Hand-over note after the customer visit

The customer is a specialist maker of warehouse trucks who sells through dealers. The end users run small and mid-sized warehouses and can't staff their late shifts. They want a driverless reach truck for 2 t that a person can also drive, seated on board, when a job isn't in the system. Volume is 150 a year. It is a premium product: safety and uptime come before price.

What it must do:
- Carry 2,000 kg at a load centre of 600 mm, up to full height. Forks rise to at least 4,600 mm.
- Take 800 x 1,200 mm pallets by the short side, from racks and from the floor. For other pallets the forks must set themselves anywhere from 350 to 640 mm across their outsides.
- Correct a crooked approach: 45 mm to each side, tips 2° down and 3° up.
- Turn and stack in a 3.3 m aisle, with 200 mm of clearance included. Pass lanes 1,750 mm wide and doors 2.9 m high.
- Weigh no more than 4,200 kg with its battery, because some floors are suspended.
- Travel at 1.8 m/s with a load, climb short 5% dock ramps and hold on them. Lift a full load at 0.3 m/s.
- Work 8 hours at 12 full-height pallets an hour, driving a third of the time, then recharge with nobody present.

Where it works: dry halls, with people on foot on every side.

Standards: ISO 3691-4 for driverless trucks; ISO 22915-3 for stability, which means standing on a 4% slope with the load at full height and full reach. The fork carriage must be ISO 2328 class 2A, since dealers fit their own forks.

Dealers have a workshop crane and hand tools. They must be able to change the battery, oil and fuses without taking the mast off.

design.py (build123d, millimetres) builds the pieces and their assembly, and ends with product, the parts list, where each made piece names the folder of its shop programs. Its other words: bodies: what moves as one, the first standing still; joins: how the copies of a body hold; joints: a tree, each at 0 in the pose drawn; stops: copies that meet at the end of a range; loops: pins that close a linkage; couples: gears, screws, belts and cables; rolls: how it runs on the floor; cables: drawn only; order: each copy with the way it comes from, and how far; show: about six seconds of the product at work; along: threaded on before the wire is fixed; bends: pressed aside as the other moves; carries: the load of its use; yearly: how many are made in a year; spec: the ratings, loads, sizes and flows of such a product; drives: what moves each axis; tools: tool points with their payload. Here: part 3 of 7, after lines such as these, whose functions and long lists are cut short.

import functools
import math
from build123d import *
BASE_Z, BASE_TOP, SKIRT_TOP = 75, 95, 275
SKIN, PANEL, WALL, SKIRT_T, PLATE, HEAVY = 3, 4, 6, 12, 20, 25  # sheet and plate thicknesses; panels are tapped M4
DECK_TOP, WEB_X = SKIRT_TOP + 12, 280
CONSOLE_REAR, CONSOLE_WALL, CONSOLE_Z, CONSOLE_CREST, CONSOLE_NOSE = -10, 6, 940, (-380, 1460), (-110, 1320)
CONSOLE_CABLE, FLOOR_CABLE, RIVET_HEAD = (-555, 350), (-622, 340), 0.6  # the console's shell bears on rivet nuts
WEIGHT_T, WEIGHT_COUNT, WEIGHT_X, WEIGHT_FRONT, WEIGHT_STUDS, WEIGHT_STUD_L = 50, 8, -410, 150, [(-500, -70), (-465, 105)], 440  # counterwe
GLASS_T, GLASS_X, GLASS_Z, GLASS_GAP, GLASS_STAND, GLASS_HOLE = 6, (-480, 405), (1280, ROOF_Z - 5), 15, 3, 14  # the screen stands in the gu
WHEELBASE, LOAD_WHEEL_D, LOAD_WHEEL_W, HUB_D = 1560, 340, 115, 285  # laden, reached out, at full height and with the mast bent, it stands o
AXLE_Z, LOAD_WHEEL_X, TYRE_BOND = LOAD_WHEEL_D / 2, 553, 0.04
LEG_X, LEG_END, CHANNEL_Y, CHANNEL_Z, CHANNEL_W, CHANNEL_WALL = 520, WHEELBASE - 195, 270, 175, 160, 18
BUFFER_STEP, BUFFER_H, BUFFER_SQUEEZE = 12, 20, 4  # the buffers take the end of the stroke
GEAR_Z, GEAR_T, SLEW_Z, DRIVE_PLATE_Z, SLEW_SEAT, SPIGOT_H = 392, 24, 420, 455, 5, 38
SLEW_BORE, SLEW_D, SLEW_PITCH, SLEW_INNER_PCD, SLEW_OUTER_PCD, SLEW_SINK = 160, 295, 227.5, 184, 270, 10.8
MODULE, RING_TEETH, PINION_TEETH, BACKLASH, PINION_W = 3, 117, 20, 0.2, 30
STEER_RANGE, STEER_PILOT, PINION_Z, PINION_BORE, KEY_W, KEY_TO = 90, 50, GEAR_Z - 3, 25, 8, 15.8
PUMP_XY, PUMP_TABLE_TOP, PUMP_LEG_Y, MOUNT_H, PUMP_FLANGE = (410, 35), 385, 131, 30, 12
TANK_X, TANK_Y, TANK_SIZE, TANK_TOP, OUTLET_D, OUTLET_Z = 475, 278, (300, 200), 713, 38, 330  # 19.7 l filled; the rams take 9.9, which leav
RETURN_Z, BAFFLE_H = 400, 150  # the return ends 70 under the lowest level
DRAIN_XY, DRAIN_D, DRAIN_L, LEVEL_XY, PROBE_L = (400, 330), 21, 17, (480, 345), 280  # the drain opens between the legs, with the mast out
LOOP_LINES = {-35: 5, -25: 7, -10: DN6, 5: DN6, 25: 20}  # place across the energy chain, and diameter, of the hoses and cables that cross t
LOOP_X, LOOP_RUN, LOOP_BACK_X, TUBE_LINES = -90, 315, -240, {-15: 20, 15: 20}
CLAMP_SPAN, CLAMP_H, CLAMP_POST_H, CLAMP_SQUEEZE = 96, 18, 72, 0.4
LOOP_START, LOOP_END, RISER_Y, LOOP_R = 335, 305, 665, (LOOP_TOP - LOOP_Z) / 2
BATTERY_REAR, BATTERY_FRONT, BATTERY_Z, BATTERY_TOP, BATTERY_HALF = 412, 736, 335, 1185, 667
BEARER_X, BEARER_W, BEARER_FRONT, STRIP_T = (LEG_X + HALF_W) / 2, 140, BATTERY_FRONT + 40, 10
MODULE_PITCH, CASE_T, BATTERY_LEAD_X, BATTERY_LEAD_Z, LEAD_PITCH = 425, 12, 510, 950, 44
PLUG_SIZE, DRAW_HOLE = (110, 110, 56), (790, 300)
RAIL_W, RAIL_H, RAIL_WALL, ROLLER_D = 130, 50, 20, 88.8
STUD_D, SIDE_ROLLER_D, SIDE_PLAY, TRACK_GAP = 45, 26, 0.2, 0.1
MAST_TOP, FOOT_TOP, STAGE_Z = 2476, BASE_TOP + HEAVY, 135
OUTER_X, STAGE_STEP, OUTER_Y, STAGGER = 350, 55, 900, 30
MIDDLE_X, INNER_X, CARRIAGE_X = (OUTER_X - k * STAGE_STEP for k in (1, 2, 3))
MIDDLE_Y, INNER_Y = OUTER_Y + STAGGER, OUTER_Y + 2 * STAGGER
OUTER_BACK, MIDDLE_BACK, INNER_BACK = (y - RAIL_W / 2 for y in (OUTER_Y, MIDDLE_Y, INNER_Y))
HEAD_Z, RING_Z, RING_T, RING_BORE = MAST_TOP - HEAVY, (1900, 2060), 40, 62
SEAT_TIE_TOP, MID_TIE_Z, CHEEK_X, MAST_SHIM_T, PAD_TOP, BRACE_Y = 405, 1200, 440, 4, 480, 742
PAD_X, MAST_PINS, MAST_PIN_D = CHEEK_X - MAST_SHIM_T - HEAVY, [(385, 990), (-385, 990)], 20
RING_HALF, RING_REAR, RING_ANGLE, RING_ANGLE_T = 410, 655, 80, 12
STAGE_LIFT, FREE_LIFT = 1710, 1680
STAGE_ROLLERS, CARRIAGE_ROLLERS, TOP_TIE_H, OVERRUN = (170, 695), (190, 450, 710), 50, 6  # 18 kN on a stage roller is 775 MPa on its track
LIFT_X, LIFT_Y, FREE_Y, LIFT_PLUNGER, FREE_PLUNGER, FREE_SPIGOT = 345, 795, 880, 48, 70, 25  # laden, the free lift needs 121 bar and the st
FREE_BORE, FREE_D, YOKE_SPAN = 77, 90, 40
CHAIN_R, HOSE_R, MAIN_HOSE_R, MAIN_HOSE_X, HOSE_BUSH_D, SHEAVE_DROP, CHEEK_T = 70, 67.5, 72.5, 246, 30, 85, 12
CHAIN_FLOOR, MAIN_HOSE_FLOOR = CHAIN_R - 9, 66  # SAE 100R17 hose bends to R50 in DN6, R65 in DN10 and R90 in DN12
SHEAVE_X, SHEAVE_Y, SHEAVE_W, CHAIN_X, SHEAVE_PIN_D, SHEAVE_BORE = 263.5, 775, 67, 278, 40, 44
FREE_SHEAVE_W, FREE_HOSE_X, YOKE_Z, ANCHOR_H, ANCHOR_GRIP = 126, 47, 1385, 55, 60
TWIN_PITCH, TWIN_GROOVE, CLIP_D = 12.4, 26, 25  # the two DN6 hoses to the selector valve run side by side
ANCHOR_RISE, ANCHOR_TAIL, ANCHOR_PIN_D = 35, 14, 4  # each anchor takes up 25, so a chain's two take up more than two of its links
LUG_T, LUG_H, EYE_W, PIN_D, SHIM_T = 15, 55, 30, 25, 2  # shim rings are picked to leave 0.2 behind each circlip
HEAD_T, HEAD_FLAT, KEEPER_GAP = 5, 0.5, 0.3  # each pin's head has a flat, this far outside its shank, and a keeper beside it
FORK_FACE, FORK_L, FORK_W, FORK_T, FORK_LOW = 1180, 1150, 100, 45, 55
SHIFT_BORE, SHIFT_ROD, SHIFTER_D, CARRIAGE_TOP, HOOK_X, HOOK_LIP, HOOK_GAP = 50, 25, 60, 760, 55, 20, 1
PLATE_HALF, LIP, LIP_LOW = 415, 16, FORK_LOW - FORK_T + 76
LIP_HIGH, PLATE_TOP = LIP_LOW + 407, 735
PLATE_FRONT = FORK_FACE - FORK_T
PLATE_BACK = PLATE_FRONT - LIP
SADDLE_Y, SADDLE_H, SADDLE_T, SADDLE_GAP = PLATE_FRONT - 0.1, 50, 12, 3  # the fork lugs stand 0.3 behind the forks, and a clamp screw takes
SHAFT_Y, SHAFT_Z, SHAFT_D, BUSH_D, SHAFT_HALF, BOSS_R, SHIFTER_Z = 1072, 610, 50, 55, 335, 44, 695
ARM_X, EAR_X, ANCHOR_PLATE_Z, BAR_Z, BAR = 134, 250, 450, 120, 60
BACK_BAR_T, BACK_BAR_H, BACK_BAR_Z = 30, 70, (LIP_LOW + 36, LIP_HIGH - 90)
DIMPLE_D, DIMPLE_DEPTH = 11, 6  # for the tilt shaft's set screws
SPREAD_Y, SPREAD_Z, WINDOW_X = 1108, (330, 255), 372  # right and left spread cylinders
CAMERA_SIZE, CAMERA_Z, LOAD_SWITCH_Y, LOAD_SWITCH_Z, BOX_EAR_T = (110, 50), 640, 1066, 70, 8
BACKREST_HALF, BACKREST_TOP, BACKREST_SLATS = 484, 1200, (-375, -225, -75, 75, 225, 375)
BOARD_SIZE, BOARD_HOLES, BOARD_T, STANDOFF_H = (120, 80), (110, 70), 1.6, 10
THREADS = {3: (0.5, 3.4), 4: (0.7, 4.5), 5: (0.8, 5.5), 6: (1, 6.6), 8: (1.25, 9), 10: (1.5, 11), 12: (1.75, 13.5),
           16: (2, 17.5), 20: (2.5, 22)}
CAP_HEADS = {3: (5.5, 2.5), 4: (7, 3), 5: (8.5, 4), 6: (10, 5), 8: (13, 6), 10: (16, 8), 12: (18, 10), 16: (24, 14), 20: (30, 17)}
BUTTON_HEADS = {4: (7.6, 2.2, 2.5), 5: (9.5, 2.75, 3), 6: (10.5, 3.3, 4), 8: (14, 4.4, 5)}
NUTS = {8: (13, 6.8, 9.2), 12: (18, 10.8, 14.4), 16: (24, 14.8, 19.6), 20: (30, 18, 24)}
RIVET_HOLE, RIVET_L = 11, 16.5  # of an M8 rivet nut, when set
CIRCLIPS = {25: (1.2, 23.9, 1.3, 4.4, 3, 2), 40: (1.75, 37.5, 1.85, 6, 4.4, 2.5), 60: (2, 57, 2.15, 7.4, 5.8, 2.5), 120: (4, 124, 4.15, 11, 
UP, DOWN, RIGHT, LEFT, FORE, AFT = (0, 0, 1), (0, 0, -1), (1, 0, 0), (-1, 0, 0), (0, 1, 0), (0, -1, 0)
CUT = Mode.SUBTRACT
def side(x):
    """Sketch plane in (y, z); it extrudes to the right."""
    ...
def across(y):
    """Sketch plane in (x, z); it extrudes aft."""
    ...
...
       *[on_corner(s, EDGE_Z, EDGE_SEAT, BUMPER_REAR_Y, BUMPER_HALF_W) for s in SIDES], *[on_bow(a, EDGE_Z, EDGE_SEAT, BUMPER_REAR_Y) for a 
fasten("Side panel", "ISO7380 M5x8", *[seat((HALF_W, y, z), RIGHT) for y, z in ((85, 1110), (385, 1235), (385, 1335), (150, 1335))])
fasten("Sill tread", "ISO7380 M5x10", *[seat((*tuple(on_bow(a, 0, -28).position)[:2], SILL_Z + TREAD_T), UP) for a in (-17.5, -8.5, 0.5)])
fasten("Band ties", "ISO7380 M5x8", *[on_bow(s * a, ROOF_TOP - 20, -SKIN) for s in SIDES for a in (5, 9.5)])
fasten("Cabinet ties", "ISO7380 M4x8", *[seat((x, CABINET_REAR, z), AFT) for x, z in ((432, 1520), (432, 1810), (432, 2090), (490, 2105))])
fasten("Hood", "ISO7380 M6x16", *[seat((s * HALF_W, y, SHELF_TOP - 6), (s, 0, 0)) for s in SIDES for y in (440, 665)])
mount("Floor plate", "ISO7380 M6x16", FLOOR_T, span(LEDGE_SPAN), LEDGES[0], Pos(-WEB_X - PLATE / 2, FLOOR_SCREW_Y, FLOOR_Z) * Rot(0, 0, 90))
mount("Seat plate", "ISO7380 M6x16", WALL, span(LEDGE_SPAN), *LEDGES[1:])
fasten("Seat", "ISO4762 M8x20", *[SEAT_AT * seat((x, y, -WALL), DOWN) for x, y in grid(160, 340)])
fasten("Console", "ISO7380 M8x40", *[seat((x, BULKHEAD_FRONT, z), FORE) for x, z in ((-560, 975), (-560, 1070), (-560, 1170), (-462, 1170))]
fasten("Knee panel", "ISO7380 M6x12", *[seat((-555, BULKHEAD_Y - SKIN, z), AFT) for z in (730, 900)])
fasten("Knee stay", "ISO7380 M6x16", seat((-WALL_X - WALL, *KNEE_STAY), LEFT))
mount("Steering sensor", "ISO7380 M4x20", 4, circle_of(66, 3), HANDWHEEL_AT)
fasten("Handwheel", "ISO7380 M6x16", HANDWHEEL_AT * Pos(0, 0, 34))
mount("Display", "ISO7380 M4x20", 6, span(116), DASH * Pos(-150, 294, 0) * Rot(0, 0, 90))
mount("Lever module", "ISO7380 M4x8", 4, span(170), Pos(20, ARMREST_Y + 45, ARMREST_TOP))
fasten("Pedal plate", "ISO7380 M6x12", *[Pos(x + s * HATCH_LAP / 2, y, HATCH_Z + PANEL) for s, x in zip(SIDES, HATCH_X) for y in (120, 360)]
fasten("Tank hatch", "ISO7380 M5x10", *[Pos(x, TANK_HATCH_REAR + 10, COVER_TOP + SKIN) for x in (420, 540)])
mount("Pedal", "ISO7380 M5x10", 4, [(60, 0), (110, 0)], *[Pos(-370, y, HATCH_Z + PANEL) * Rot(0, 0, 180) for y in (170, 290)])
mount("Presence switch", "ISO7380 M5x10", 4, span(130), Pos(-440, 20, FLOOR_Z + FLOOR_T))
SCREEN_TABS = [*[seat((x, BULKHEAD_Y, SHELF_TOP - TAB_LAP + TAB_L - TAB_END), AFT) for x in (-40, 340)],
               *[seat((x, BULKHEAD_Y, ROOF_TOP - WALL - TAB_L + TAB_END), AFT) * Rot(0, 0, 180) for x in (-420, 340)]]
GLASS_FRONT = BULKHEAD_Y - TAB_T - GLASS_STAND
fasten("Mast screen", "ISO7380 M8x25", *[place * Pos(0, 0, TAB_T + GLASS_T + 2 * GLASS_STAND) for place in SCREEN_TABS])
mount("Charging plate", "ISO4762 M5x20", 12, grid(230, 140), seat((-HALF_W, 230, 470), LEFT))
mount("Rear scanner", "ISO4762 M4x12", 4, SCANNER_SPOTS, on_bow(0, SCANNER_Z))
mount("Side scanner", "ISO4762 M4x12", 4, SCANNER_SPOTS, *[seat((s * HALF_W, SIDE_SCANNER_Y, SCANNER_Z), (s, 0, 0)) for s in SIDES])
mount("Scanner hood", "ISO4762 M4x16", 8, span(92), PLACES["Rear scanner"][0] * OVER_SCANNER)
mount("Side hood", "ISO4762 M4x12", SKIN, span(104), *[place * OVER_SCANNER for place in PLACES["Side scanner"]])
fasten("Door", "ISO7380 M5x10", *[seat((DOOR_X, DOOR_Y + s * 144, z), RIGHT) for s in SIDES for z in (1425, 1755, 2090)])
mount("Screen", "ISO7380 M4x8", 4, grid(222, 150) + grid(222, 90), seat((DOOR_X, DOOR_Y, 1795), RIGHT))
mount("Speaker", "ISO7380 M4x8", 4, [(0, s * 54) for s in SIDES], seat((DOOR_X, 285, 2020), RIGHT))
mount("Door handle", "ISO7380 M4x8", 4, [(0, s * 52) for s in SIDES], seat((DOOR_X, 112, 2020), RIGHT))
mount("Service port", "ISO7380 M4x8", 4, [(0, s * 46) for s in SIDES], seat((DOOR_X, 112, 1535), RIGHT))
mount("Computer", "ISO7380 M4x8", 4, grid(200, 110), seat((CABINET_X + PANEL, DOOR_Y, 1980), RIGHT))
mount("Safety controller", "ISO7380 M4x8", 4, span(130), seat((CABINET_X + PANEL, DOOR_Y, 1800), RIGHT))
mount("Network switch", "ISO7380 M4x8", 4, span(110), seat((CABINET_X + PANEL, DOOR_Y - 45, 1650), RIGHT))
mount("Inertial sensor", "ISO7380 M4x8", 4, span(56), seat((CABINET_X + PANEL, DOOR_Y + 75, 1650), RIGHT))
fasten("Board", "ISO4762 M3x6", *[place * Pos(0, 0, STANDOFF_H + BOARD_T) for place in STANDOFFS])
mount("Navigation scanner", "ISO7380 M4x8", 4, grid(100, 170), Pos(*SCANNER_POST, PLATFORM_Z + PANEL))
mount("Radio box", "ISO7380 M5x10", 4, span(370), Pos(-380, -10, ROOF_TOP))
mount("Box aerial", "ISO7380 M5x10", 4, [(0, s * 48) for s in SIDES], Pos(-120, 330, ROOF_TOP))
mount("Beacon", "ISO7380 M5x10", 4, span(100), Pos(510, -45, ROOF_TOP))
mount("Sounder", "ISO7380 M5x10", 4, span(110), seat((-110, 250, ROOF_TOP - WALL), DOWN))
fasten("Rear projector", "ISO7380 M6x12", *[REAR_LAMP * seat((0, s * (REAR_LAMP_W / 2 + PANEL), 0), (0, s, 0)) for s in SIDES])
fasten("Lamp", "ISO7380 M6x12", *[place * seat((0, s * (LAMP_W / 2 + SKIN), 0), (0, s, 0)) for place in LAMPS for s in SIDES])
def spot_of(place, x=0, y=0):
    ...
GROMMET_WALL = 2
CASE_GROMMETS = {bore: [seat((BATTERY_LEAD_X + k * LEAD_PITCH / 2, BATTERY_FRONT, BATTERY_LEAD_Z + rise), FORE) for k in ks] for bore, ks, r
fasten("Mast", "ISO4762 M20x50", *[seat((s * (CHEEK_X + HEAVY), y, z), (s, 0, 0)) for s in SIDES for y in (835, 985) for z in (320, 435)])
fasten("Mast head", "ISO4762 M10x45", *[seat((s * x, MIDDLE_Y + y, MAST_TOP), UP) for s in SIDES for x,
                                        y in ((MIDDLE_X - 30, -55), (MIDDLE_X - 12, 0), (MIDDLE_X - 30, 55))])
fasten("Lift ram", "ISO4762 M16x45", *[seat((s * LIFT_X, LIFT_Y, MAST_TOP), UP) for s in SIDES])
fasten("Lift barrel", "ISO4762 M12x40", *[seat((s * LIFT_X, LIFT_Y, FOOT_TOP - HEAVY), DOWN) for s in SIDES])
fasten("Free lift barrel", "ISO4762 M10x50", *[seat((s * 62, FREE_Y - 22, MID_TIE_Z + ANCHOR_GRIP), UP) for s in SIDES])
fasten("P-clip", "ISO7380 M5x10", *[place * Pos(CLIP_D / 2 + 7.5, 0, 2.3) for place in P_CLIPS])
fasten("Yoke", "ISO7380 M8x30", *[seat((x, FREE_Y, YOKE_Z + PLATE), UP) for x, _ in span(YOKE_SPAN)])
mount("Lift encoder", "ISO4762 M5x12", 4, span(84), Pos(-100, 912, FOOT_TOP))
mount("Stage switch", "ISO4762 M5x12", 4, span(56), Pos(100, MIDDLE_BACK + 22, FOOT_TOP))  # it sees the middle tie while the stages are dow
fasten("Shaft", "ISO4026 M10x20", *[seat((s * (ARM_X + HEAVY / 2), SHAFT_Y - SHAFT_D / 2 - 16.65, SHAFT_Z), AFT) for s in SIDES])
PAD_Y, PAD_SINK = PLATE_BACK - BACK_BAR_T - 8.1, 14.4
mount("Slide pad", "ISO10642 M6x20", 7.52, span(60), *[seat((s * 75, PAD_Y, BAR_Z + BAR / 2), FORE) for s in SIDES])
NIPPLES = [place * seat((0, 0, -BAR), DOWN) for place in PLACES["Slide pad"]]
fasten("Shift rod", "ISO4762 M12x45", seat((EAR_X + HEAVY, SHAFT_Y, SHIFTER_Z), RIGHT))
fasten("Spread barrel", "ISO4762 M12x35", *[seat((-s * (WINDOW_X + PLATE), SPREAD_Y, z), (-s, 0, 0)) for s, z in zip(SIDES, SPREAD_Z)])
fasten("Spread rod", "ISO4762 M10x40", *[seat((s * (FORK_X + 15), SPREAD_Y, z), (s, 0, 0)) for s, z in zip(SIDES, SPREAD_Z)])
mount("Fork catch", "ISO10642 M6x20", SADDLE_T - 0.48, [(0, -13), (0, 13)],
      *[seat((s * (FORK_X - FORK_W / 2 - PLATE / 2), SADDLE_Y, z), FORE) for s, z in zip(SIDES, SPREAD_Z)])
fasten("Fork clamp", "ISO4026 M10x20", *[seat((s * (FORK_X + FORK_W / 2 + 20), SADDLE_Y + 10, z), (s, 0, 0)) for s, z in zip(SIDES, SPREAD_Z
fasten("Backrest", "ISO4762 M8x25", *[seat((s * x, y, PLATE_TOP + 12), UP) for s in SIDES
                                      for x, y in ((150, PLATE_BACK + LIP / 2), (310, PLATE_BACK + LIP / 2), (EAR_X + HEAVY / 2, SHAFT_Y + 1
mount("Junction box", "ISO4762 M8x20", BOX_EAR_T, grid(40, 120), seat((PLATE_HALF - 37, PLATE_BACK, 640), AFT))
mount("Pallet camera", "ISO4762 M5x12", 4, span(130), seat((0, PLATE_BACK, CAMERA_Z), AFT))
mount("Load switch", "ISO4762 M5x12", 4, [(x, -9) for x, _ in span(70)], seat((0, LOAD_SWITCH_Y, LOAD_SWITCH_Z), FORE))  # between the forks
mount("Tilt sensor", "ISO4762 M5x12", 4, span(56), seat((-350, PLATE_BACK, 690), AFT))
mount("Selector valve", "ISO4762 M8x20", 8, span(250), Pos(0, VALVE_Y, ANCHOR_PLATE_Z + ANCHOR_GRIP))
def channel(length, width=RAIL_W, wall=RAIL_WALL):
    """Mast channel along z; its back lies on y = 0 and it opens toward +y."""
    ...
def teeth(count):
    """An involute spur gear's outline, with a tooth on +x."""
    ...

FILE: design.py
def make_gear_shim():
    """Keeps the ring gear off the slewing ring's fixed half."""
    with BuildPart() as shim:
        with BuildSketch():
            discs(212, (0, 0))
            holes(SLEW_BORE + 1, (0, 0))
            holes(11, *circle_of(SLEW_INNER_PCD, 12))
        extrude(amount=SLEW_Z - GEAR_Z - GEAR_T)
    return shim.part


def make_steering_pinion():
    """Bore 25 with a DIN 6885 keyway."""
    with BuildPart() as gear:
        with BuildSketch():
            add(teeth(PINION_TEETH))
            holes(PINION_BORE, (0, 0))
            window(0, KEY_TO, -KEY_W / 2, KEY_W / 2)
        extrude(amount=PINION_W)
    return gear.part


def make_pinion_washer():
    with BuildPart() as washer:
        boss(40, 0, 4)
        boss(9, 0, 4, mode=CUT)
    return washer.part


# ---------------------------------------------------------------- tank, hose clamps, controller plate, battery case and board
def make_tank_floor():
    with BuildPart() as plate:
        pad(TANK_SIZE[0] + 46, TANK_SIZE[1] + 6, 0, WALL, 8)
        boss(DRAIN_D - 2, 0, WALL, spot_of(PLACES["Tank floor"][0].inverse() * DRAIN), mode=CUT)
        fixing_holes("Tank floor")
    return plate.part


def make_tank_shell():
    """Hollow section 300 x 200 x 5, 23 litres."""
    with BuildPart() as tank:
        pad(*TANK_SIZE, WALL, TANK_TOP - DECK_TOP, 12)
        pad(TANK_SIZE[0] - 10, TANK_SIZE[1] - 10, WALL, TANK_TOP - DECK_TOP, 7, mode=CUT)
        pierce(OUTLET_D, PLACES["Tank floor"][0].inverse() * TANK_SOCKET)
    return tank.part


def make_tank_baffle():
    """A weir between the return and the outlet; the gaps at its ends let both sides drain."""
    with BuildPart() as plate:
        block(20, 20 + SKIN, 8 - TANK_SIZE[1] / 2, TANK_SIZE[1] / 2 - 8, WALL, WALL + BAFFLE_H)
    return plate.part


def make_tank_lid():
    w, h = TANK_SIZE
    with BuildPart() as lid:
        block(TANK_X - w / 2, TANK_X + w / 2, TANK_Y - h / 2, TANK_Y + h / 2, TANK_TOP, TANK_TOP + 8, 12)
        boss(82, TANK_TOP, TANK_TOP + 8, spot_of(PLACES["Oil filter"][0]), mode=CUT)
        boss(50, TANK_TOP, TANK_TOP + 8, spot_of(PLACES["Filler cap"][0]), mode=CUT)
        boss(16, TANK_TOP, TANK_TOP + 8, LEVEL_XY, mode=CUT)  # M16
        tap("Oil filter", "Filler cap")
    return lid.part


def make_clamp_post():
    """z = 0 is the hoses' centre."""
    with BuildPart() as post:
        pad(CLAMP_SPAN + 20, PLATE, -CLAMP_H - CLAMP_POST_H, -CLAMP_H)
        tap_blind("Hose clamp", within=HOSE_CLAMPS[2])
    return post.part


def clamp_half(lines):
    """Two of them squeeze the lines between them."""
    pad(CLAMP_SPAN + 20, PLATE, 0, CLAMP_H)
    for x, d in lines.items():
        rod(d - CLAMP_SQUEEZE, (x, -PLATE, 0), (x, PLATE, 0), CUT)
    fixing_holes("Hose clamp")


def make_hose_clamp():
    with BuildPart() as clamp:
        clamp_half(LOOP_LINES)
    return clamp.part


def make_tube_clamp():
    with BuildPart() as clamp:
        clamp_half(TUBE_LINES)
    return clamp.part


def make_chain_guide():
    """Two of them are the trough of the energy chain's lower run."""
    with BuildPart() as bar:
        block(-2.5, 2.5, LOOP_END + 15, LOOP_END + LOOP_RUN + 45, BASE_TOP, BASE_TOP + 40)
    return bar.part


def make_clamp_cover():
    """Spreads the screws' force over the plastic."""
    with BuildPart() as plate:
        pad(CLAMP_SPAN + 20, PLATE, CLAMP_H, CLAMP_H + PANEL, 3)
        fixing_holes("Hose clamp")
    return plate.part


def make_controller_plate():
    """Spreads the inverter's heat into the bulkhead."""
    with BuildPart() as plate:
        with BuildSketch(Plane(PLACES["Controller plate"][0])):
            RectangleRounded(446, 316, 8)
        extrude(amount=8)
        clear("Controller plate")
        tap("Inverter", "Main contactor", "Main fuse")
    return plate.part


def make_battery_floor():
    with BuildPart() as plate:
        block(-BATTERY_HALF, BATTERY_HALF, BATTERY_REAR, BATTERY_FRONT, BATTERY_Z, BATTERY_Z + PLATE)
        tap("Battery module")
    return plate.part

def make_battery_bearer():
    """The battery stands on these, and slides along the legs on the strips under them."""
    with BuildPart() as bar:
        block(BEARER_X - BEARER_W / 2, BEARER_X + BEARER_W / 2, BATTERY_REAR, BEARER_FRONT, SKIRT_TOP + STRIP_T, BATTERY_Z)
        clear("Battery")
        tap_blind("Slide strip")
    return bar.part


def make_slide_strip():
    """z runs down from the bearer."""
    with BuildPart() as strip:
        pad(110, BEARER_FRONT - BATTERY_REAR, 0, STRIP_T, 8)
        countersinks("Slide strip", STRIP_T)
        boss(THREADS[16][1], 0, STRIP_T, spot_of(PLACES["Slide strip"][0].inverse() * FASTENINGS["Battery"][1][0]), mode=CUT)
    return strip.part


def make_battery_guide():
    """Keeps the battery between the legs; its draw hole lines up with the reach cheek's when the mast is in."""
    y, z = DRAW_HOLE
    low = CHANNEL_Z + CHANNEL_W / 2 + 4
    with BuildPart() as plate:
        with BuildSketch(side(LEG_X - 2 - CASE_T)):
            outline((BATTERY_REAR, BATTERY_Z), (BATTERY_REAR, low, 20), (y + 22, low, 20), (y + 22, BATTERY_Z, 20))
            holes(THREADS[16][1], DRAW_HOLE)
        extrude(amount=CASE_T)
    return plate.part


def make_battery_side():
    with BuildPart() as plate:
        with BuildSketch(across(BATTERY_REAR + CASE_T)):
            rect(CASE_T - BATTERY_HALF, BATTERY_HALF - CASE_T, BATTERY_Z + PLATE, BATTERY_TOP)
            holes(36, *[(s * 450, BATTERY_TOP - 50) for s in SIDES])  # lifting hooks
            for bore, places in CASE_GROMMETS.items():
                holes(bore + 2 * GROMMET_WALL, *[(p.position.X, p.position.Z) for p in places])  # the leads leave by the front plate's, and the rear plate's vent the case
        extrude(amount=CASE_T)
        tap_blind("Battery lid")
    return plate.part


def make_battery_end():
    with BuildPart() as plate:
        block(BATTERY_HALF - CASE_T, BATTERY_HALF, BATTERY_REAR, BATTERY_FRONT, BATTERY_Z + PLATE, BATTERY_TOP)
    return plate.part


def make_battery_lid():
    with BuildPart() as lid:
        with BuildSketch(level(BATTERY_TOP)):
            rect(-BATTERY_HALF, BATTERY_HALF, BATTERY_REAR, BATTERY_FRONT, 4)
        extrude(amount=PANEL)
        clear("Battery lid")
        tap("Battery manager")
    return lid.part


def make_output_board():
    """Eight fused 24 V outputs with current feedback, on the CAN bus: one board drives the valves, one the lamps."""
    with BuildPart() as board:
        pad(*BOARD_SIZE, 0, BOARD_T)
        boss(3.2, 0, BOARD_T, *grid(*BOARD_HOLES), mode=CUT)
    return board.part


# ---------------------------------------------------------------- reach carriage
REACH_REAR, MAST_FRONT = CHANNEL_Y + 20, 1025


def make_reach_floor():
    with BuildPart() as plate:
        with BuildSketch(level(BASE_Z)):
            rect(-CHEEK_X - HEAVY, CHEEK_X + HEAVY, REACH_REAR, MAST_FRONT)
            window(20, 360, REACH_REAR + 60, 680, 50)
            window(-200, 200, 790, 940, 40)  # under the mast's foot
            holes(30, *[(s * LIFT_X, LIFT_Y) for s in SIDES])
            holes(12, *MAST_PINS)  # M12
            holes(8, *[spot_of(HOSE_CLAMPS[1], x) for x, _ in SPOTS["Hose clamp"]])  # M8
        extrude(amount=PLATE)
    return plate.part


def make_reach_cheek():
    with BuildPart() as plate:
        with BuildSketch(side(CHEEK_X)):
            outline((REACH_REAR, BASE_TOP), (MAST_FRONT, BASE_TOP), (MAST_FRONT, PAD_TOP, 25), (BRACE_Y + 10, PAD_TOP, 25), (BRACE_Y + 10, 250, 40),
                    (REACH_REAR, 235, 25))
            holes(16, DRAW_HOLE)  # M16
        extrude(amount=HEAVY)
        clear("Mast")
    return plate.part


def make_mast_shim():
    with BuildPart() as shim:
        with BuildSketch(side(CHEEK_X - MAST_SHIM_T)):
            rect(BRACE_Y + 55, MAST_FRONT - 10, 290, PAD_TOP - 10, 10)
        extrude(amount=MAST_SHIM_T)
        clear("Mast")
    return shim.part


def make_clevis_lug():
    with BuildPart() as lug:
        with BuildSketch():
            outline((-25, -LUG_H), (25, -LUG_H), (25, 25, 25), (-25, 25, 25))
            holes(PIN_D, (0, 0))
        extrude(amount=LUG_T)
    return lug.part


def headed_pin(d, grip):
    """A pin with a DIN 471 groove, and room for shim rings before it; z = 0 is under its head."""
    groove, slot = CIRCLIPS[d][1:3]
    r, start, end = d / 2 - 0.03, grip + SHIM_T + 0.1, grip + SHIM_T + slot + 4
    spun((0, -HEAD_T), (r + 3, -HEAD_T), (r + 4, 1 - HEAD_T), (r + 4, 0), (r, 0), (r, start), (groove / 2, start), (groove / 2, start + slot), (r, start + slot),
         (r, end - 1), (r - 1, end), (0, end))
    block(d / 2 + HEAD_FLAT, d, -d, d, -HEAD_T, 0, mode=CUT)


def make_pin_keeper():
    """Welded beside the flat of a pin's head, so that the eye or sheave turns on the pin, and not the pin in its lugs."""
    with BuildPart() as keeper:
        block(0, 8, -10, 10, -HEAD_T, 0)
    return keeper.part


def make_clevis_pin():
    with BuildPart() as pin:
        headed_pin(PIN_D, CLEVIS_GRIP)
    return pin.part


# ---------------------------------------------------------------- mast
def make_mast_foot():
    with BuildPart() as plate:
        with BuildSketch(level(BASE_TOP)):
            symmetric((PAD_X + HEAVY, BRACE_Y), (PAD_X + HEAVY, MAST_FRONT), (MIDDLE_X - RAIL_H, MAST_FRONT, 10), (MIDDLE_X - RAIL_H, 950, 20))
            holes(MAST_PIN_D + 1, *MAST_PINS)
        extrude(amount=HEAVY)
        clear("Lift barrel")
        tap("Lift encoder", "Stage switch", past=20)
    return plate.part


def make_mast_pad():
    with BuildPart() as plate:
        with BuildSketch(side(PAD_X)):
            outline((BRACE_Y, FOOT_TOP), (MAST_FRONT, FOOT_TOP), (MAST_FRONT, PAD_TOP, 25), (BRACE_Y, PAD_TOP))
        extrude(amount=HEAVY)
        tap("Mast")
    return plate.part


def make_mast_brace():
    with BuildPart() as plate:
        with BuildSketch(across(BRACE_Y + PLATE)):
            rect(-PAD_X, PAD_X, FOOT_TOP, PAD_TOP)
            window(-300, 300, 162, 410, 25)
        extrude(amount=PLATE)
    return plate.part


def make_mast_gusset():
    with BuildPart() as plate:
        block(OUTER_X, PAD_X, OUTER_BACK, OUTER_BACK + RAIL_W, PAD_TOP - 35, PAD_TOP - 10)
    return plate.part


def make_outer_rail():
    with BuildPart() as rail:
        channel(MAST_TOP - FOOT_TOP)
        pierce(22, seat((0, 0, MAST_TOP - FOOT_TOP - 35), AFT), depth=RAIL_WALL)  # the crane's shackle
    return rail.part


def make_rail_strip():
    """Stiffens the outer rail and screens the inner ones."""
    with BuildPart() as strip:
        block(OUTER_X - 12, OUTER_X, OUTER_BACK + RAIL_W, OUTER_BACK + RAIL_W + 60, FOOT_TOP, MAST_TOP - 40)
    return strip.part


def make_middle_rail():
    length = HEAD_Z - STAGE_Z
    with BuildPart() as rail:
        channel(length)
        spots = [(p.position.Y - MIDDLE_Y, MIDDLE_X - p.position.X) for p in FASTENINGS["Mast head"][1][:3]]
        boss(10, length - 23, length, *spots, mode=CUT)  # M10 for the mast head
        boss(8.5, length - 28, length, *spots, mode=CUT)
    return rail.part


def make_inner_rail():
    with BuildPart() as rail:
        channel(MAST_TOP - STAGE_Z)
    return rail.part


def make_mast_ring():
    """Wraps the outer rails, steadies the lift cylinders and anchors the chains."""
    with BuildPart() as ring:
        with BuildSketch():
            symmetric((RING_HALF, RING_REAR, 60), (RING_HALF, MAST_FRONT + 30, 10), (OUTER_X, MAST_FRONT + 30, 10), (OUTER_X, OUTER_BACK), (OUTER_X - RAIL_H, OUTER_BACK),
                      (OUTER_X - RAIL_H, 778, 10))
            holes(RING_BORE, *[(s * LIFT_X, LIFT_Y) for s in SIDES])
            holes(10, *[(s * (OUTER_X + 2), OUTER_BACK + 3) for s in SIDES])  # clear the rails' corners
            holes(17.5, *[(s * CHAIN_X, SHEAVE_Y - CHAIN_R) for s in SIDES])
            holes(HOSE_BUSH_D, *[(s * MAIN_HOSE_X, SHEAVE_Y - MAIN_HOSE_R) for s in SIDES])  # for hoses and cables
            window(-200, 200, 692, 742, 20)
        extrude(amount=RING_T)
    return ring.part


def make_ring_spacer():
    """An angle, which wraps the corner between the two rings."""
    with BuildPart() as angle:
        with BuildSketch():
            folded(RING_ANGLE_T, (0, RING_ANGLE), (0, 0), (RING_ANGLE, 0))
        extrude(amount=RING_Z[1] - RING_Z[0] - RING_T)
    return angle.part


def make_middle_tie():
    with BuildPart() as plate:
        block(-MIDDLE_X + 5, MIDDLE_X - 5, MIDDLE_BACK - 70, MIDDLE_BACK, STAGE_Z, STAGE_Z + HEAVY)
    return plate.part


HEAD_HALF, HEAD_REAR = 378, 690


def make_mast_head():
    """The rams push here, and the chain sheaves hang under it."""
    with BuildPart() as plate:
        with BuildSketch(level(HEAD_Z)):
            symmetric((HEAD_HALF, HEAD_REAR, 30), (HEAD_HALF, OUTER_BACK - 6), (MIDDLE_X + 2, OUTER_BACK - 6, 5), (MIDDLE_X + 2, MIDDLE_BACK + RAIL_W + 8),
                      (INNER_X + 4, MIDDLE_BACK + RAIL_W + 8),
                      (INNER_X + 4, 860, 5), (213, 860), (213, 778, 10))
        extrude(amount=HEAVY)
        clear("Mast head", "Lift ram")
    return plate.part


def make_head_band():
    half, rear = HEAD_HALF + 10, HEAD_REAR - 10
    with BuildPart() as band:
        with BuildSketch(level(MAST_TOP - 95)):
            folded(10, (-half, OUTER_BACK - 6), (-half, rear, 40), (half, rear, 40), (half, OUTER_BACK - 6))
        extrude(amount=95)
        pierce(6.6, *[seat((x, rear, MAST_TOP - 60), AFT) for x in (-150, -110)])
    return band.part


def make_sheave_cheek():
    with BuildPart() as cheek:
        with BuildSketch():
            outline((-40, -SHEAVE_DROP), (40, -SHEAVE_DROP), (40, 40, 40), (-40, 40, 40))
            holes(SHEAVE_PIN_D, (0, 0))
        extrude(amount=CHEEK_T)
    return cheek.part


def sheave(width, rim, grooves):
    """Flat-bottomed grooves (from, to, floor) for a leaf chain and for hoses."""
    bore = SHEAVE_BORE / 2
    cuts = [p for a, b, floor in grooves for p in ((rim, a), (floor, a), (floor, b), (rim, b))]
    spun((bore + 1, 0), (rim - 1, 0), (rim, 1), *cuts, (rim, width - 1), (rim - 1, width), (bore + 1, width), (bore, width - 1), (bore, 1))


def make_main_sheave():
    with BuildPart() as wheel:
        sheave(SHEAVE_W, CHAIN_R + 6, [(3, 3 + TWIN_GROOVE, MAIN_HOSE_FLOOR), (5.5 + TWIN_GROOVE, SHEAVE_W - 2.5, CHAIN_FLOOR)])
    return wheel.part


def make_free_sheave():
    with BuildPart() as wheel:
        sheave(FREE_SHEAVE_W, CHAIN_R + 2, [(FREE_SHEAVE_W / 2 + x - w / 2, FREE_SHEAVE_W / 2 + x + w / 2, CHAIN_FLOOR)
                                            for x, w in ((-FREE_HOSE_X, TWIN_GROOVE), (0, 62), (FREE_HOSE_X, TWIN_GROOVE))])
    return wheel.part


def make_main_sheave_pin():
    with BuildPart() as pin:
        headed_pin(SHEAVE_PIN_D, SHEAVE_GRIPS[0])
    return pin.part


def make_free_sheave_pin():
    with BuildPart() as pin:
        headed_pin(SHEAVE_PIN_D, SHEAVE_GRIPS[2])
    return pin.part


def make_seat_tie():
    """The free lift cylinder stands on it, and the main chains lift it by its ears."""
    with BuildPart() as plate:
        with BuildSketch(level(SEAT_TIE_TOP - RING_T)):
            symmetric((150, 786), (297, 820, 10), (297, MIDDLE_BACK - 2, 5), (INNER_X, MIDDLE_BACK - 2, 5), (INNER_X, INNER_BACK), (70, INNER_BACK, 10), (45, 920, 10))
            holes(FREE_SPIGOT, (0, FREE_Y))
            holes(17.5, *[(s * CHAIN_X, SHEAVE_Y + CHAIN_R) for s in SIDES])
        extrude(amount=RING_T)
        tap_blind("P-clip")
    return plate.part


def make_mid_tie():
    """Steadies the free lift cylinder, whose lug takes the chain's pull from it."""
    with BuildPart() as plate:
        with BuildSketch(level(MID_TIE_Z)):
            symmetric((120, 786, 20), (210, 830, 10), (210, INNER_BACK))
            holes(FREE_D + 1, (0, FREE_Y))
            window(-FREE_D / 2 - 0.5, FREE_D / 2 + 0.5, FREE_Y, INNER_BACK + 5)
            holes(22, (0, FREE_Y - CHAIN_R))
            holes(HOSE_BUSH_D, *[(s * FREE_HOSE_X, FREE_Y - HOSE_R) for s in SIDES])
        extrude(amount=HEAVY)
        tap("Free lift barrel")
    return plate.part


def make_top_tie():
    with BuildPart() as plate:
        block(-210, 210, INNER_BACK - PLATE, INNER_BACK, MAST_TOP - TOP_TIE_H, MAST_TOP)
        pierce(6.6, *[seat((x, INNER_BACK, MAST_TOP - TOP_TIE_H / 2), FORE) for x in (80, 100, 120)], depth=PLATE)
    return plate.part


def make_carriage_stop():
    """The carriage's sides meet these just past the full free lift, so that it can't leave its rails."""
    with BuildPart() as stop:
        block(CARRIAGE_X - HEAVY - 10, CARRIAGE_X, INNER_BACK, INNER_Y, CARRIAGE_TOP + FREE_LIFT + OVERRUN, MAST_TOP)
    return stop.part


def make_chain_keeper():
    """Passes 4 over the chain, so that a slack one stays in its groove; z = 0 is the sheave's axis."""
    half, top = SHEAVE_GRIPS[2] / 2 + 5, CHAIN_R + 18
    with BuildPart() as keeper:
        with BuildSketch(across(20)):
            folded(5, (half, 30), (half, top, 11), (-half, top, 11), (-half, 30))
        extrude(amount=40)
        boss(12, CHAIN_R, top, *span(YOKE_SPAN), mode=CUT)  # the key reaches the yoke's screws here
    return keeper.part


def make_yoke_plate():
    half = FREE_SHEAVE_W / 2 + 0.5 + CHEEK_T + 8
    with BuildPart() as plate:
        block(-half, half, FREE_Y - 42, FREE_Y + 42, YOKE_Z, YOKE_Z + PLATE, 5)
        clear("Yoke")
    return plate.part


# ---------------------------------------------------------------- fork carriage, tilt frame and fork plate
def make_carriage_side():
    with BuildPart() as plate:
        with BuildSketch(side(CARRIAGE_X - HEAVY)):
            outline((910, 130, 20), (1015, 130, 20), (1015, 500, 30), (SHAFT_Y + 25, SHAFT_Z - 35), (SHAFT_Y, SHAFT_Z + BOSS_R - 1), (1012, 655, 15),
                    (1012, CARRIAGE_TOP, 20), (910, CARRIAGE_TOP, 20))
            discs(2 * BOSS_R, (SHAFT_Y, SHAFT_Z))
            holes(BUSH_D, (SHAFT_Y, SHAFT_Z))
            holes(9, (INNER_Y, 320), (INNER_Y, 560))  # for the welding and boring jig
        extrude(amount=HEAVY)
    return plate.part


def make_carriage_tie():
    with BuildPart() as plate:
        block(HEAVY - CARRIAGE_X, CARRIAGE_X - HEAVY, 0, HEAVY, 0, 70)
    return plate.part


def make_anchor_plate():
    """Flat bar 80 x 60: the chain pulls it up in the middle, and both tilt cylinders push on it."""
    with BuildPart() as bar:
        block(HEAVY - CARRIAGE_X, CARRIAGE_X - HEAVY, 930, 1010, ANCHOR_PLATE_Z, ANCHOR_PLATE_Z + ANCHOR_GRIP)
        boss(22, ANCHOR_PLATE_Z, ANCHOR_PLATE_Z + ANCHOR_GRIP, (0, FREE_Y + CHAIN_R), mode=CUT)
        tap_blind("Selector valve")
    return bar.part


def make_tilt_arm():
    rear, front, middle = SHAFT_Y - BOSS_R, SHAFT_Y + BOSS_R, ARM_X + HEAVY / 2
    with BuildPart() as arm:
        with BuildSketch(side(ARM_X)):
            outline((rear, BAR_Z), (PAD_Y, BAR_Z), (PAD_Y, 538, 30), (front, 580, 30), (front, SHIFTER_Z + BOSS_R, BOSS_R), (rear, SHIFTER_Z + BOSS_R, BOSS_R))
            holes(SHAFT_D, (SHAFT_Y, SHAFT_Z))
            holes(SHIFTER_D, (SHAFT_Y, SHIFTER_Z))
        extrude(amount=HEAVY)
        rod(10, (middle, rear, SHAFT_Z), (middle, SHAFT_Y, SHAFT_Z), CUT)  # M10 for the shaft's set screw
    return arm.part


def make_pressure_bar():
    with BuildPart() as bar:
        block(-ARM_X, ARM_X, PAD_Y - BAR, PAD_Y, BAR_Z, BAR_Z + BAR)
        tap_blind("Slide pad")
        pierce(5, *NIPPLES, depth=BAR)  # grease ways
        pierce(6, *NIPPLES, depth=8)  # M6
    return bar.part


def make_slide_pad():
    """Its slot spreads the grease."""
    with BuildPart() as plate:
        with BuildSketch():
            RectangleRounded(100, 50, 5)
            SlotOverall(32, 9, rotation=90, mode=CUT)
        extrude(amount=8)
        countersinks("Slide pad", 8)
    return plate.part


DIMPLES = [seat((-SHAFT_D / 2, 0, s * (ARM_X + HEAVY / 2)), LEFT) for s in SIDES]


def make_tilt_shaft():
    r = SHAFT_D / 2 - 0.03
    with BuildPart() as shaft:
        spun((0, -SHAFT_HALF), (r - 2, -SHAFT_HALF), (r, 2 - SHAFT_HALF), (r, SHAFT_HALF - 2), (r - 2, SHAFT_HALF), (0, SHAFT_HALF))
        for place in DIMPLES:
            spun((0, -DIMPLE_DEPTH), (DIMPLE_D / 2, 0.3 * DIMPLE_D - DIMPLE_DEPTH), (DIMPLE_D / 2, 1), (0, 1), at=place, mode=CUT)
    return shaft.part


def make_fork_plate():
    """Its edges are the 16 mm lips of an ISO 2328 class 2A carriage, with the loading notch in the middle."""
    with BuildPart() as plate:
        with BuildSketch(across(PLATE_FRONT)):
            symmetric((36, LIP_LOW + 32, 8), (36, LIP_LOW), (PLATE_HALF, LIP_LOW, 10), (PLATE_HALF, PLATE_TOP, 10))
            window(-WINDOW_X, WINDOW_X, 205, 380, 10)
            window(-WINDOW_X, WINDOW_X, LIP_HIGH, LIP_HIGH + 52, 8)
            with Locations((0, CAMERA_Z)):
                RectangleRounded(CAMERA_SIZE[0] + 2, CAMERA_SIZE[1] + 2, 8, mode=CUT)
        extrude(amount=LIP)
        tap("Junction box", "Pallet camera", "Tilt sensor")
        tap_blind("Backrest")
    return plate.part


def make_back_bar():
    with BuildPart() as bar:
        block(-WINDOW_X, WINDOW_X, PLATE_BACK - BACK_BAR_T, PLATE_BACK, 0, BACK_BAR_H)
    return bar.part


def make_shift_ear():
    """Hangs the fork plate on the shaft, and reaches round the forks' hooks to the upper back bar, where they pull."""
    bar_back, bar_top, notch = PLATE_BACK - BACK_BAR_T, BACK_BAR_Z[1] + BACK_BAR_H, PLATE_BACK - 25
    with BuildPart() as ear:
        with BuildSketch(side(EAR_X)):
            outline((PLATE_BACK, SHAFT_Z - 48), (PLATE_BACK, PLATE_TOP), (SHAFT_Y - 28, PLATE_TOP, 25), (SHAFT_Y - BOSS_R, SHAFT_Z + 20, 60),
                    (SHAFT_Y - BOSS_R, 560, 60), (1036, 450, 40),
                    (1066, BACK_BAR_Z[1], 10), (bar_back, BACK_BAR_Z[1]), (bar_back, bar_top), (notch, bar_top), (notch, SHAFT_Z - 48, 8))
            holes(BUSH_D, (SHAFT_Y, SHAFT_Z))
        extrude(amount=HEAVY)
        clear("Shift rod")
        tap_blind("Backrest")
    return ear.part


def make_lower_hook():
    """Reaches under the pressure bar and up behind it, so that a push under the tips goes into the tilt cylinders."""
    back, under, bar_back = PAD_Y - BAR - HOOK_GAP, BAR_Z - HOOK_GAP, PLATE_BACK - BACK_BAR_T
    with BuildPart() as hook:
        with BuildSketch(side(HOOK_X)):
            outline((PLATE_BACK, BACK_BAR_Z[0]), (bar_back, BACK_BAR_Z[0]), (bar_back, under), (back, under, 1), (back, BAR_Z + HOOK_LIP, 4),
                    (back - 18, BAR_Z + HOOK_LIP, 8), (back - 18, under - 18, 14), (PLATE_BACK, under - 18, 10))
        extrude(amount=HEAVY)
    return hook.part


def make_switch_bracket():
    """Hangs under both lower hooks, behind the forks' way to the notch; from it the load switch looks under the fork plate."""
    with BuildPart() as plate:
        with BuildSketch(across(LOAD_SWITCH_Y)):
            symmetric((45, LOAD_SWITCH_Z - 19, 5), (HOOK_X + HEAVY, LOAD_SWITCH_Z + 15, 5), (HOOK_X + HEAVY, BAR_Z - HOOK_GAP - 18))
        extrude(amount=WALL)
        tap("Load switch")
    return plate.part


def make_side_rib():
    """Joins both back bars. One hole takes a spread cylinder's screw, the other the key for its fellow's rod."""
    with BuildPart() as rib:
        with BuildSketch(side(WINDOW_X)):
            rect(PLATE_BACK - BACK_BAR_T, PLATE_BACK, BACK_BAR_Z[0], BACK_BAR_Z[1] + BACK_BAR_H)
            holes(13.5, *[(SPREAD_Y, z) for z in SPREAD_Z])
        extrude(amount=PLATE)
    return rib.part


def make_fork_lug():
    """Joins a spread cylinder's rod to an undrilled fork, from behind; z runs aft, and x away from the middle."""
    half, height = FORK_W / 2, SADDLE_Y - SPREAD_Y
    cheek = half + SADDLE_GAP
    with BuildPart() as lug:
        pad(30, SADDLE_H, 0, 44)
        block(-half - PLATE, cheek + 10, -SADDLE_H / 2, SADDLE_H / 2, 0, SADDLE_T)
        block(cheek, cheek + 10, -SADDLE_H / 2, SADDLE_H / 2, -20, SADDLE_T)
        boss(6, 0, SADDLE_T, *[(-half - PLATE / 2, y) for _, y in SPOTS["Fork catch"]], mode=CUT)  # M6 for the catch
        rod(10, (half, 0, -10), (cheek + 10, 0, -10), CUT)  # M10 for the clamp screw
        rod(11, (-15, 0, height), (15, 0, height), CUT)
    return lug.part


def make_fork_catch():
    """Holds the fork's inner side; with it off, the fork slides to the loading notch."""
    with BuildPart() as catch:
        pad(PLATE, SADDLE_H, 0, SADDLE_T)
        countersinks("Fork catch", SADDLE_T)
    return catch.part


def make_backrest_bar():
    """Its tabs lie on the shift ears."""
    rear, tab = PLATE_BACK - 6, EAR_X + HEAVY / 2
    with BuildPart() as bar:
        with BuildSketch(level(PLATE_TOP)):
            symmetric((tab - 30, rear, 6), (tab - 30, SHAFT_Y - 2, 10), (tab + 30, SHAFT_Y - 2, 10), (tab + 30, rear, 6), (BACKREST_HALF, rear),
                      (BACKREST_HALF, FORK_FACE))
        extrude(amount=12)
        clear("Backrest")
    return bar.part


def make_backrest_hoop():
    """Its face, and the slats', is flush with the forks', so that a load meets nothing else."""
    x, z, foot = BACKREST_HALF - 6, BACKREST_TOP, PLATE_TOP + 12
    with BuildPart() as hoop:
        with BuildSketch(across(FORK_FACE)):
            folded(10, (x, foot), (x, z - 95, 26), (x - 85, z, 26), (85 - x, z, 26), (-x, z - 95, 26), (-x, foot))
        extrude(amount=50)
    return hoop.part


def make_backrest_slat():
    with BuildPart() as slat:
        block(-4, 4, FORK_FACE - 40, FORK_FACE, PLATE_TOP + 12, BACKREST_TOP - 10)
    return slat.part


# ---------------------------------------------------------------- bought: fasteners and bearings
def hexagon(flats, z0, z1, mode=Mode.ADD):
    add(Solid.extrude(level(z0) * corner_face(circle_of(flats / math.cos(math.pi / 6), 6)), (0, 0, z1 - z0)), mode=mode)

@functools.cache
def make_screw(size):
    standard, (d, length) = size.split()[0], screw_size(size)
    tip = [(0, -length), (d / 2 - 0.12 * min(d, 5), -length), (d / 2, 0.12 * min(d, 5) - length)]
    with BuildPart() as screw:
        if standard == "ISO4762":
            head, key = CAP_HEADS[d]
            spun(*tip, (d / 2, 0), (head / 2, 0), (head / 2, 0.9 * d), (head / 2 - 0.1 * d, d), (0, d))
            hexagon(key, 0.45 * d, d, CUT)
        elif standard == "ISO10642":
            spun(*tip, (d / 2, -0.62 * d), (1.12 * d, 0), (0, 0))
            hexagon(4, -2.6, 0, CUT)
        elif standard == "ISO4026":
            spun(*tip, (d / 2, 0), (0, 0))
            hexagon(d / 2, -0.6 * d, 0, CUT)
        else:
            head, high, key = BUTTON_HEADS[d]
            spun(*tip, (d / 2, 0), (head / 2, 0), (head / 2, 0.15 * high), (0.43 * head, 0.5 * high), (0.24 * head, high), (0, high))
            hexagon(key, 0.3 * high, high, CUT)
    return screw.part


def make_nut(d):
    """ISO 7040, with its nylon insert on top."""
    flats, high, whole = NUTS[d]
    with BuildPart() as nut:
        hexagon(flats, 0, high)
        spun((0, high), (0.47 * flats, high), (0.4 * flats, whole), (0, whole))
        boss(d, 0, whole, mode=CUT)
    return nut.part


def make_plain_nut(d, high):
    with BuildPart() as nut:
        hexagon(NUTS[d][0], 0, high)
        boss(d, 0, high, mode=CUT)
    return nut.part


def make_weight_stud():
    with BuildPart() as stud:
        spun((0, 0), (7, 0), (8, 1), (8, WEIGHT_STUD_L - 1), (7, WEIGHT_STUD_L), (0, WEIGHT_STUD_L))
    return stud.part


def make_mast_pin():
    """Its cone leads the mast's foot to where the screws find their holes."""
    r = MAST_PIN_D / 2
    with BuildPart() as pin:
        spun((0, -16), (5, -16), (6, -15), (6, 0), (r, 0), (r, HEAVY), (4, HEAVY + 25), (0, HEAVY + 25))
        hexagon(5, HEAVY + 19, HEAVY + 25, CUT)
    return pin.part


def make_grease_nipple():
    with BuildPart() as nipple:
        spun((0, -5.5), (3, -5.5), (3, 3), (2.2, 5), (3.25, 7.5), (2, 10), (0, 10))
        hexagon(7, 0, 3)
    return nipple.part


def make_rivet_nut(d=8):
    """As set in the console's wall, with its collar behind."""
    r, collar = RIVET_HOLE / 2, -CONSOLE_WALL - 1.5
    with BuildPart() as nut:
        spun((d / 2 + 0.3, RIVET_HEAD), (r + 0.5, RIVET_HEAD), (r + 0.5, 0), (r, 0), (r, -CONSOLE_WALL), (1.35 * r, -CONSOLE_WALL), (1.35 * r, collar), (r, collar),
             (r, -RIVET_L), (d / 2, -RIVET_L), (d / 2, collar), (d / 2 + 0.3, collar))
    return nut.part


def make_ring(bore, d, width):
    """A bush, or one ring of a bearing."""
    with BuildPart() as ring:
        spun((bore / 2, 0, 0.5), (d / 2, 0, 0.5), (d / 2, width, 0.5), (bore / 2, width, 0.5))
    return ring.part


def make_circlip(d, in_bore=False):
    t, groove, _, lug, width, hole = CIRCLIPS[d]
    r, s, gap = groove / 2, -1 if in_bore else 1, 0.14 * d
    lugs = [(u * (gap / 2 + hole), -math.sqrt((r + s * (lug - hole)) ** 2 - (gap / 2 + hole) ** 2)) for u in SIDES]
    with BuildPart() as clip:
        with BuildSketch():
            outer, inner = (((0, 0), r), ((0, -0.2 * width), r - 0.8 * width)) if in_bore else (((0, 0.2 * width), r + 0.8 * width), ((0, 0), r))
            discs(2 * outer[1], outer[0])
            holes(2 * inner[1], inner[0])
            discs(2.2 * hole, *lugs)
            holes(hole, *lugs)
            Circle(r, mode=Mode.INTERSECT if in_bore else CUT)
            window(-gap / 2, gap / 2, -d, 0)
        extrude(amount=t)
    return clip.part


def make_standoff():
    with BuildPart() as post:
        hexagon(5.5, 0, STANDOFF_H)
        boss(3, -PANEL, 0)
        boss(3, STANDOFF_H - 7, STANDOFF_H, mode=CUT)
    return post.part


# Combined rollers come with their own weld-on stud, and a cap that keeps the ring on and carries the side roller
# z = 0 is the stud's foot, and the channel's web lies at z = depth
MAST_DEPTH, REACH_DEPTH = STAGE_STEP - RAIL_WALL, STAGE_STEP - CHANNEL_WALL
STUD_SHOULDER, CAP_SPIGOT, CAP_FLOOR, CAP_T = 5.5, 34, 7, 7


def side_roller_z(depth):
    return depth - SIDE_PLAY - SIDE_ROLLER_D / 2


def make_roller_stud(d=STUD_D, depth=MAST_DEPTH):
    r, end = d / 2, depth - CAP_T
    with BuildPart() as stud:
        spun((0, 0), (r, 0), (r + 3, 3), (r + 3, STUD_SHOULDER), (r, STUD_SHOULDER), (r, end - 1), (r - 1, end), (0, end))
        boss(CAP_SPIGOT, CAP_FLOOR, end, mode=CUT)
    return stud.part


def make_roller_cap(stud_d=STUD_D, depth=MAST_DEPTH):
    """Its two screws are left out."""
    z = side_roller_z(depth)
    with BuildPart() as cap:
        boss(CAP_SPIGOT - 0.05, CAP_FLOOR, depth - CAP_T)
        boss(stud_d + 12, depth - CAP_T, depth - 2.5)
        pad(SIDE_ROLLER_D + 2, 14.2, z - SIDE_ROLLER_D / 2 - 0.5, depth, mode=CUT)
        rod(10.1, (0, -13.1, z), (0, 13.1, z), CUT)
    return cap.part


def make_mast_roller(d=ROLLER_D, stud_d=STUD_D, depth=MAST_DEPTH):
    """The ring that runs on the flanges."""
    r, back, step = stud_d / 2 + 0.05, STUD_SHOULDER + 0.05, depth - CAP_T - 0.05
    with BuildPart() as ring:
        spun((r, back), (r, step), (r + 7, step), (r + 7, depth - 1.5), (d / 2, depth - 1.5, 1.5), (d / 2, back, 1.5))
    return ring.part


def make_side_roller(depth=MAST_DEPTH):
    """It runs on the web, and an eccentric axle sets its play."""
    z = side_roller_z(depth)
    with BuildPart() as roller:
        rod(SIDE_ROLLER_D, (0, -7, z), (0, 7, z))
        rod(10, (0, -13, z), (0, 13, z))
    return roller.part


def make_load_tyre():
    bore = (HUB_D + TYRE_BOND) / 2
    with BuildPart() as tyre:
        spun((bore, 0), (LOAD_WHEEL_D / 2, 0, 8), (LOAD_WHEEL_D / 2, LOAD_WHEEL_W, 8), (bore, LOAD_WHEEL_W))
    return tyre.part


def anchor_end(d):
    """The end of an anchor's shank, past its load nut and lock nut."""
    return -ANCHORS[d][1] - NUTS[d][1] - NUTS[d][2] - ANCHOR_TAIL


def make_chain_anchor(d, width):
    """Comb head for a leaf chain, on a long threaded shank; z = 0 is the top of the plate that holds it."""
    with BuildPart() as anchor:
        boss(d, anchor_end(d), ANCHOR_RISE)
        pad(width, 22, ANCHOR_RISE, ANCHOR_RISE + ANCHOR_H, 3)
        with GridLocations(width / 4, 0, 2, 1):
            block(-width / 16, width / 16, -12, 12, ANCHOR_RISE + 25, ANCHOR_RISE + ANCHOR_H, mode=CUT)
        rod(8, (-width / 2, 0, ANCHOR_RISE + 42), (width / 2, 0, ANCHOR_RISE + 42))
        rod(ANCHOR_PIN_D, (0, -d, anchor_end(d) + 6), (0, d, anchor_end(d) + 6), CUT)
    return anchor.part


def make_anchor_pin():
    """Keeps the nuts from running off."""
    r = ANCHOR_PIN_D / 2
    with BuildPart() as pin:
        spun((r - 0.8, -14), (r - 0.3, -14), (r, -13), (r, 13), (r - 0.3, 14), (r - 0.8, 14))
    return pin.part


def make_mast_screen():
    """Keeps the driver's hands from the mast. Its lower edge lies behind the hood and follows the console; nothing moves past it."""
    (left, right), (low, high) = GLASS_X, GLASS_Z
    over = inset([(-595, 1335), CONSOLE_CREST, CONSOLE_NOSE, (CONSOLE_NOSE[0], low)], GLASS_GAP)
    with BuildPart() as pane:
        with BuildSketch(across(GLASS_FRONT)):
            outline((left, over[1][1], 12), (*over[1], 40), (*over[2], 40), (*over[3], 12), (right, low, 25), (right, high, 25), (left, high, 25))
            holes(GLASS_HOLE, *[(p.position.X, p.position.Z) for p in SCREEN_TABS])
        extrude(amount=GLASS_T)
    return pane.part


def make_glass_bush():
    r = GLASS_HOLE / 2 - 0.1
    with BuildPart() as bush:
        spun((4.2, 0.5 - GLASS_T / 2), (r, 0.5 - GLASS_T / 2), (r, 0), (15, 0), (15, GLASS_STAND), (4.2, GLASS_STAND))
    return bush.part


def make_grommet(bore):
    r = bore / 2 + GROMMET_WALL + 0.02
    with BuildPart() as grommet:
        spun((bore / 2, -WALL), (r - 0.5, -WALL), (r, 1 - WALL), (r, 0), (r + 3, 0), (r + 3, 2, 1), (bore / 2, 2, 1))
    return grommet.part


def make_hose_bush(*bores):
    """Slit, so that it closes round its lines (x, y, diameter); their pull seats it on its flange."""
    r = HOSE_BUSH_D / 2 + 0.02
    with BuildPart() as bush:
        spun((0, -24), (r - 0.5, -24), (r, -23), (r, 0), (r + 3, 0), (r + 3, 3, 1), (0, 3))
        for x, y, d in bores:
            boss(d, -24, 3, (x, y), mode=CUT)
        x, y, _ = bores[0]
        block(x, r + 4, y - 0.5, y + 0.5, -24, 3, mode=CUT)
    return bush.part


def make_p_clip(d):
    """Band and rubber lining in one; its bundle runs along y."""
    with BuildPart() as clip:
        with BuildSketch(across(6)):
            discs(d + 4.6, (0, d / 2 + 2.3))
            rect(0, d / 2 + 13.5, 0, 2.3)
            holes(d, (0, d / 2 + 2.4))
        extrude(amount=12)
        boss(5.3, 0, 2.3, (d / 2 + 7.5, 0), mode=CUT)
    return clip.part


def make_tank_socket():
    """ISO 228 G 1 1/4, for the suction elbow."""
    with BuildPart() as socket:
        spun((19.5, 0), (24, 0), (24, 22, 1), (19.5, 22))
    return socket.part


def make_drain_socket():
    """ISO 228 G 1/2."""
    with BuildPart() as socket:
        spun((DRAIN_D / 2, 0), (14, 0), (14, DRAIN_L, 1), (DRAIN_D / 2, DRAIN_L))
    return socket.part


def make_drain_plug():
    with BuildPart() as plug:
        spun((0, -14), (DRAIN_D / 2 - 1, -14), (DRAIN_D / 2, -13), (DRAIN_D / 2, 0), (13, 0), (13, 4, 1), (0, 4))
        hexagon(10, -4, 4, CUT)
    return plug.part


def make_rubber_mount():
    with BuildPart() as buffer:
        spun((0, -23), (4, -23), (4, 0), (20, 0), (20, 3), (18, MOUNT_H / 2), (20, MOUNT_H - 3), (20, MOUNT_H), (4, MOUNT_H), (4, MOUNT_H + 23), (0, MOUNT_H + 23))
    return buffer.part


def make_reach_buffer():
    with BuildPart() as buffer:
        spun((0, -10), (4, -10), (4, 0), (15, 0), (13, BUFFER_H, 3), (0, BUFFER_H))
    return buffer.part
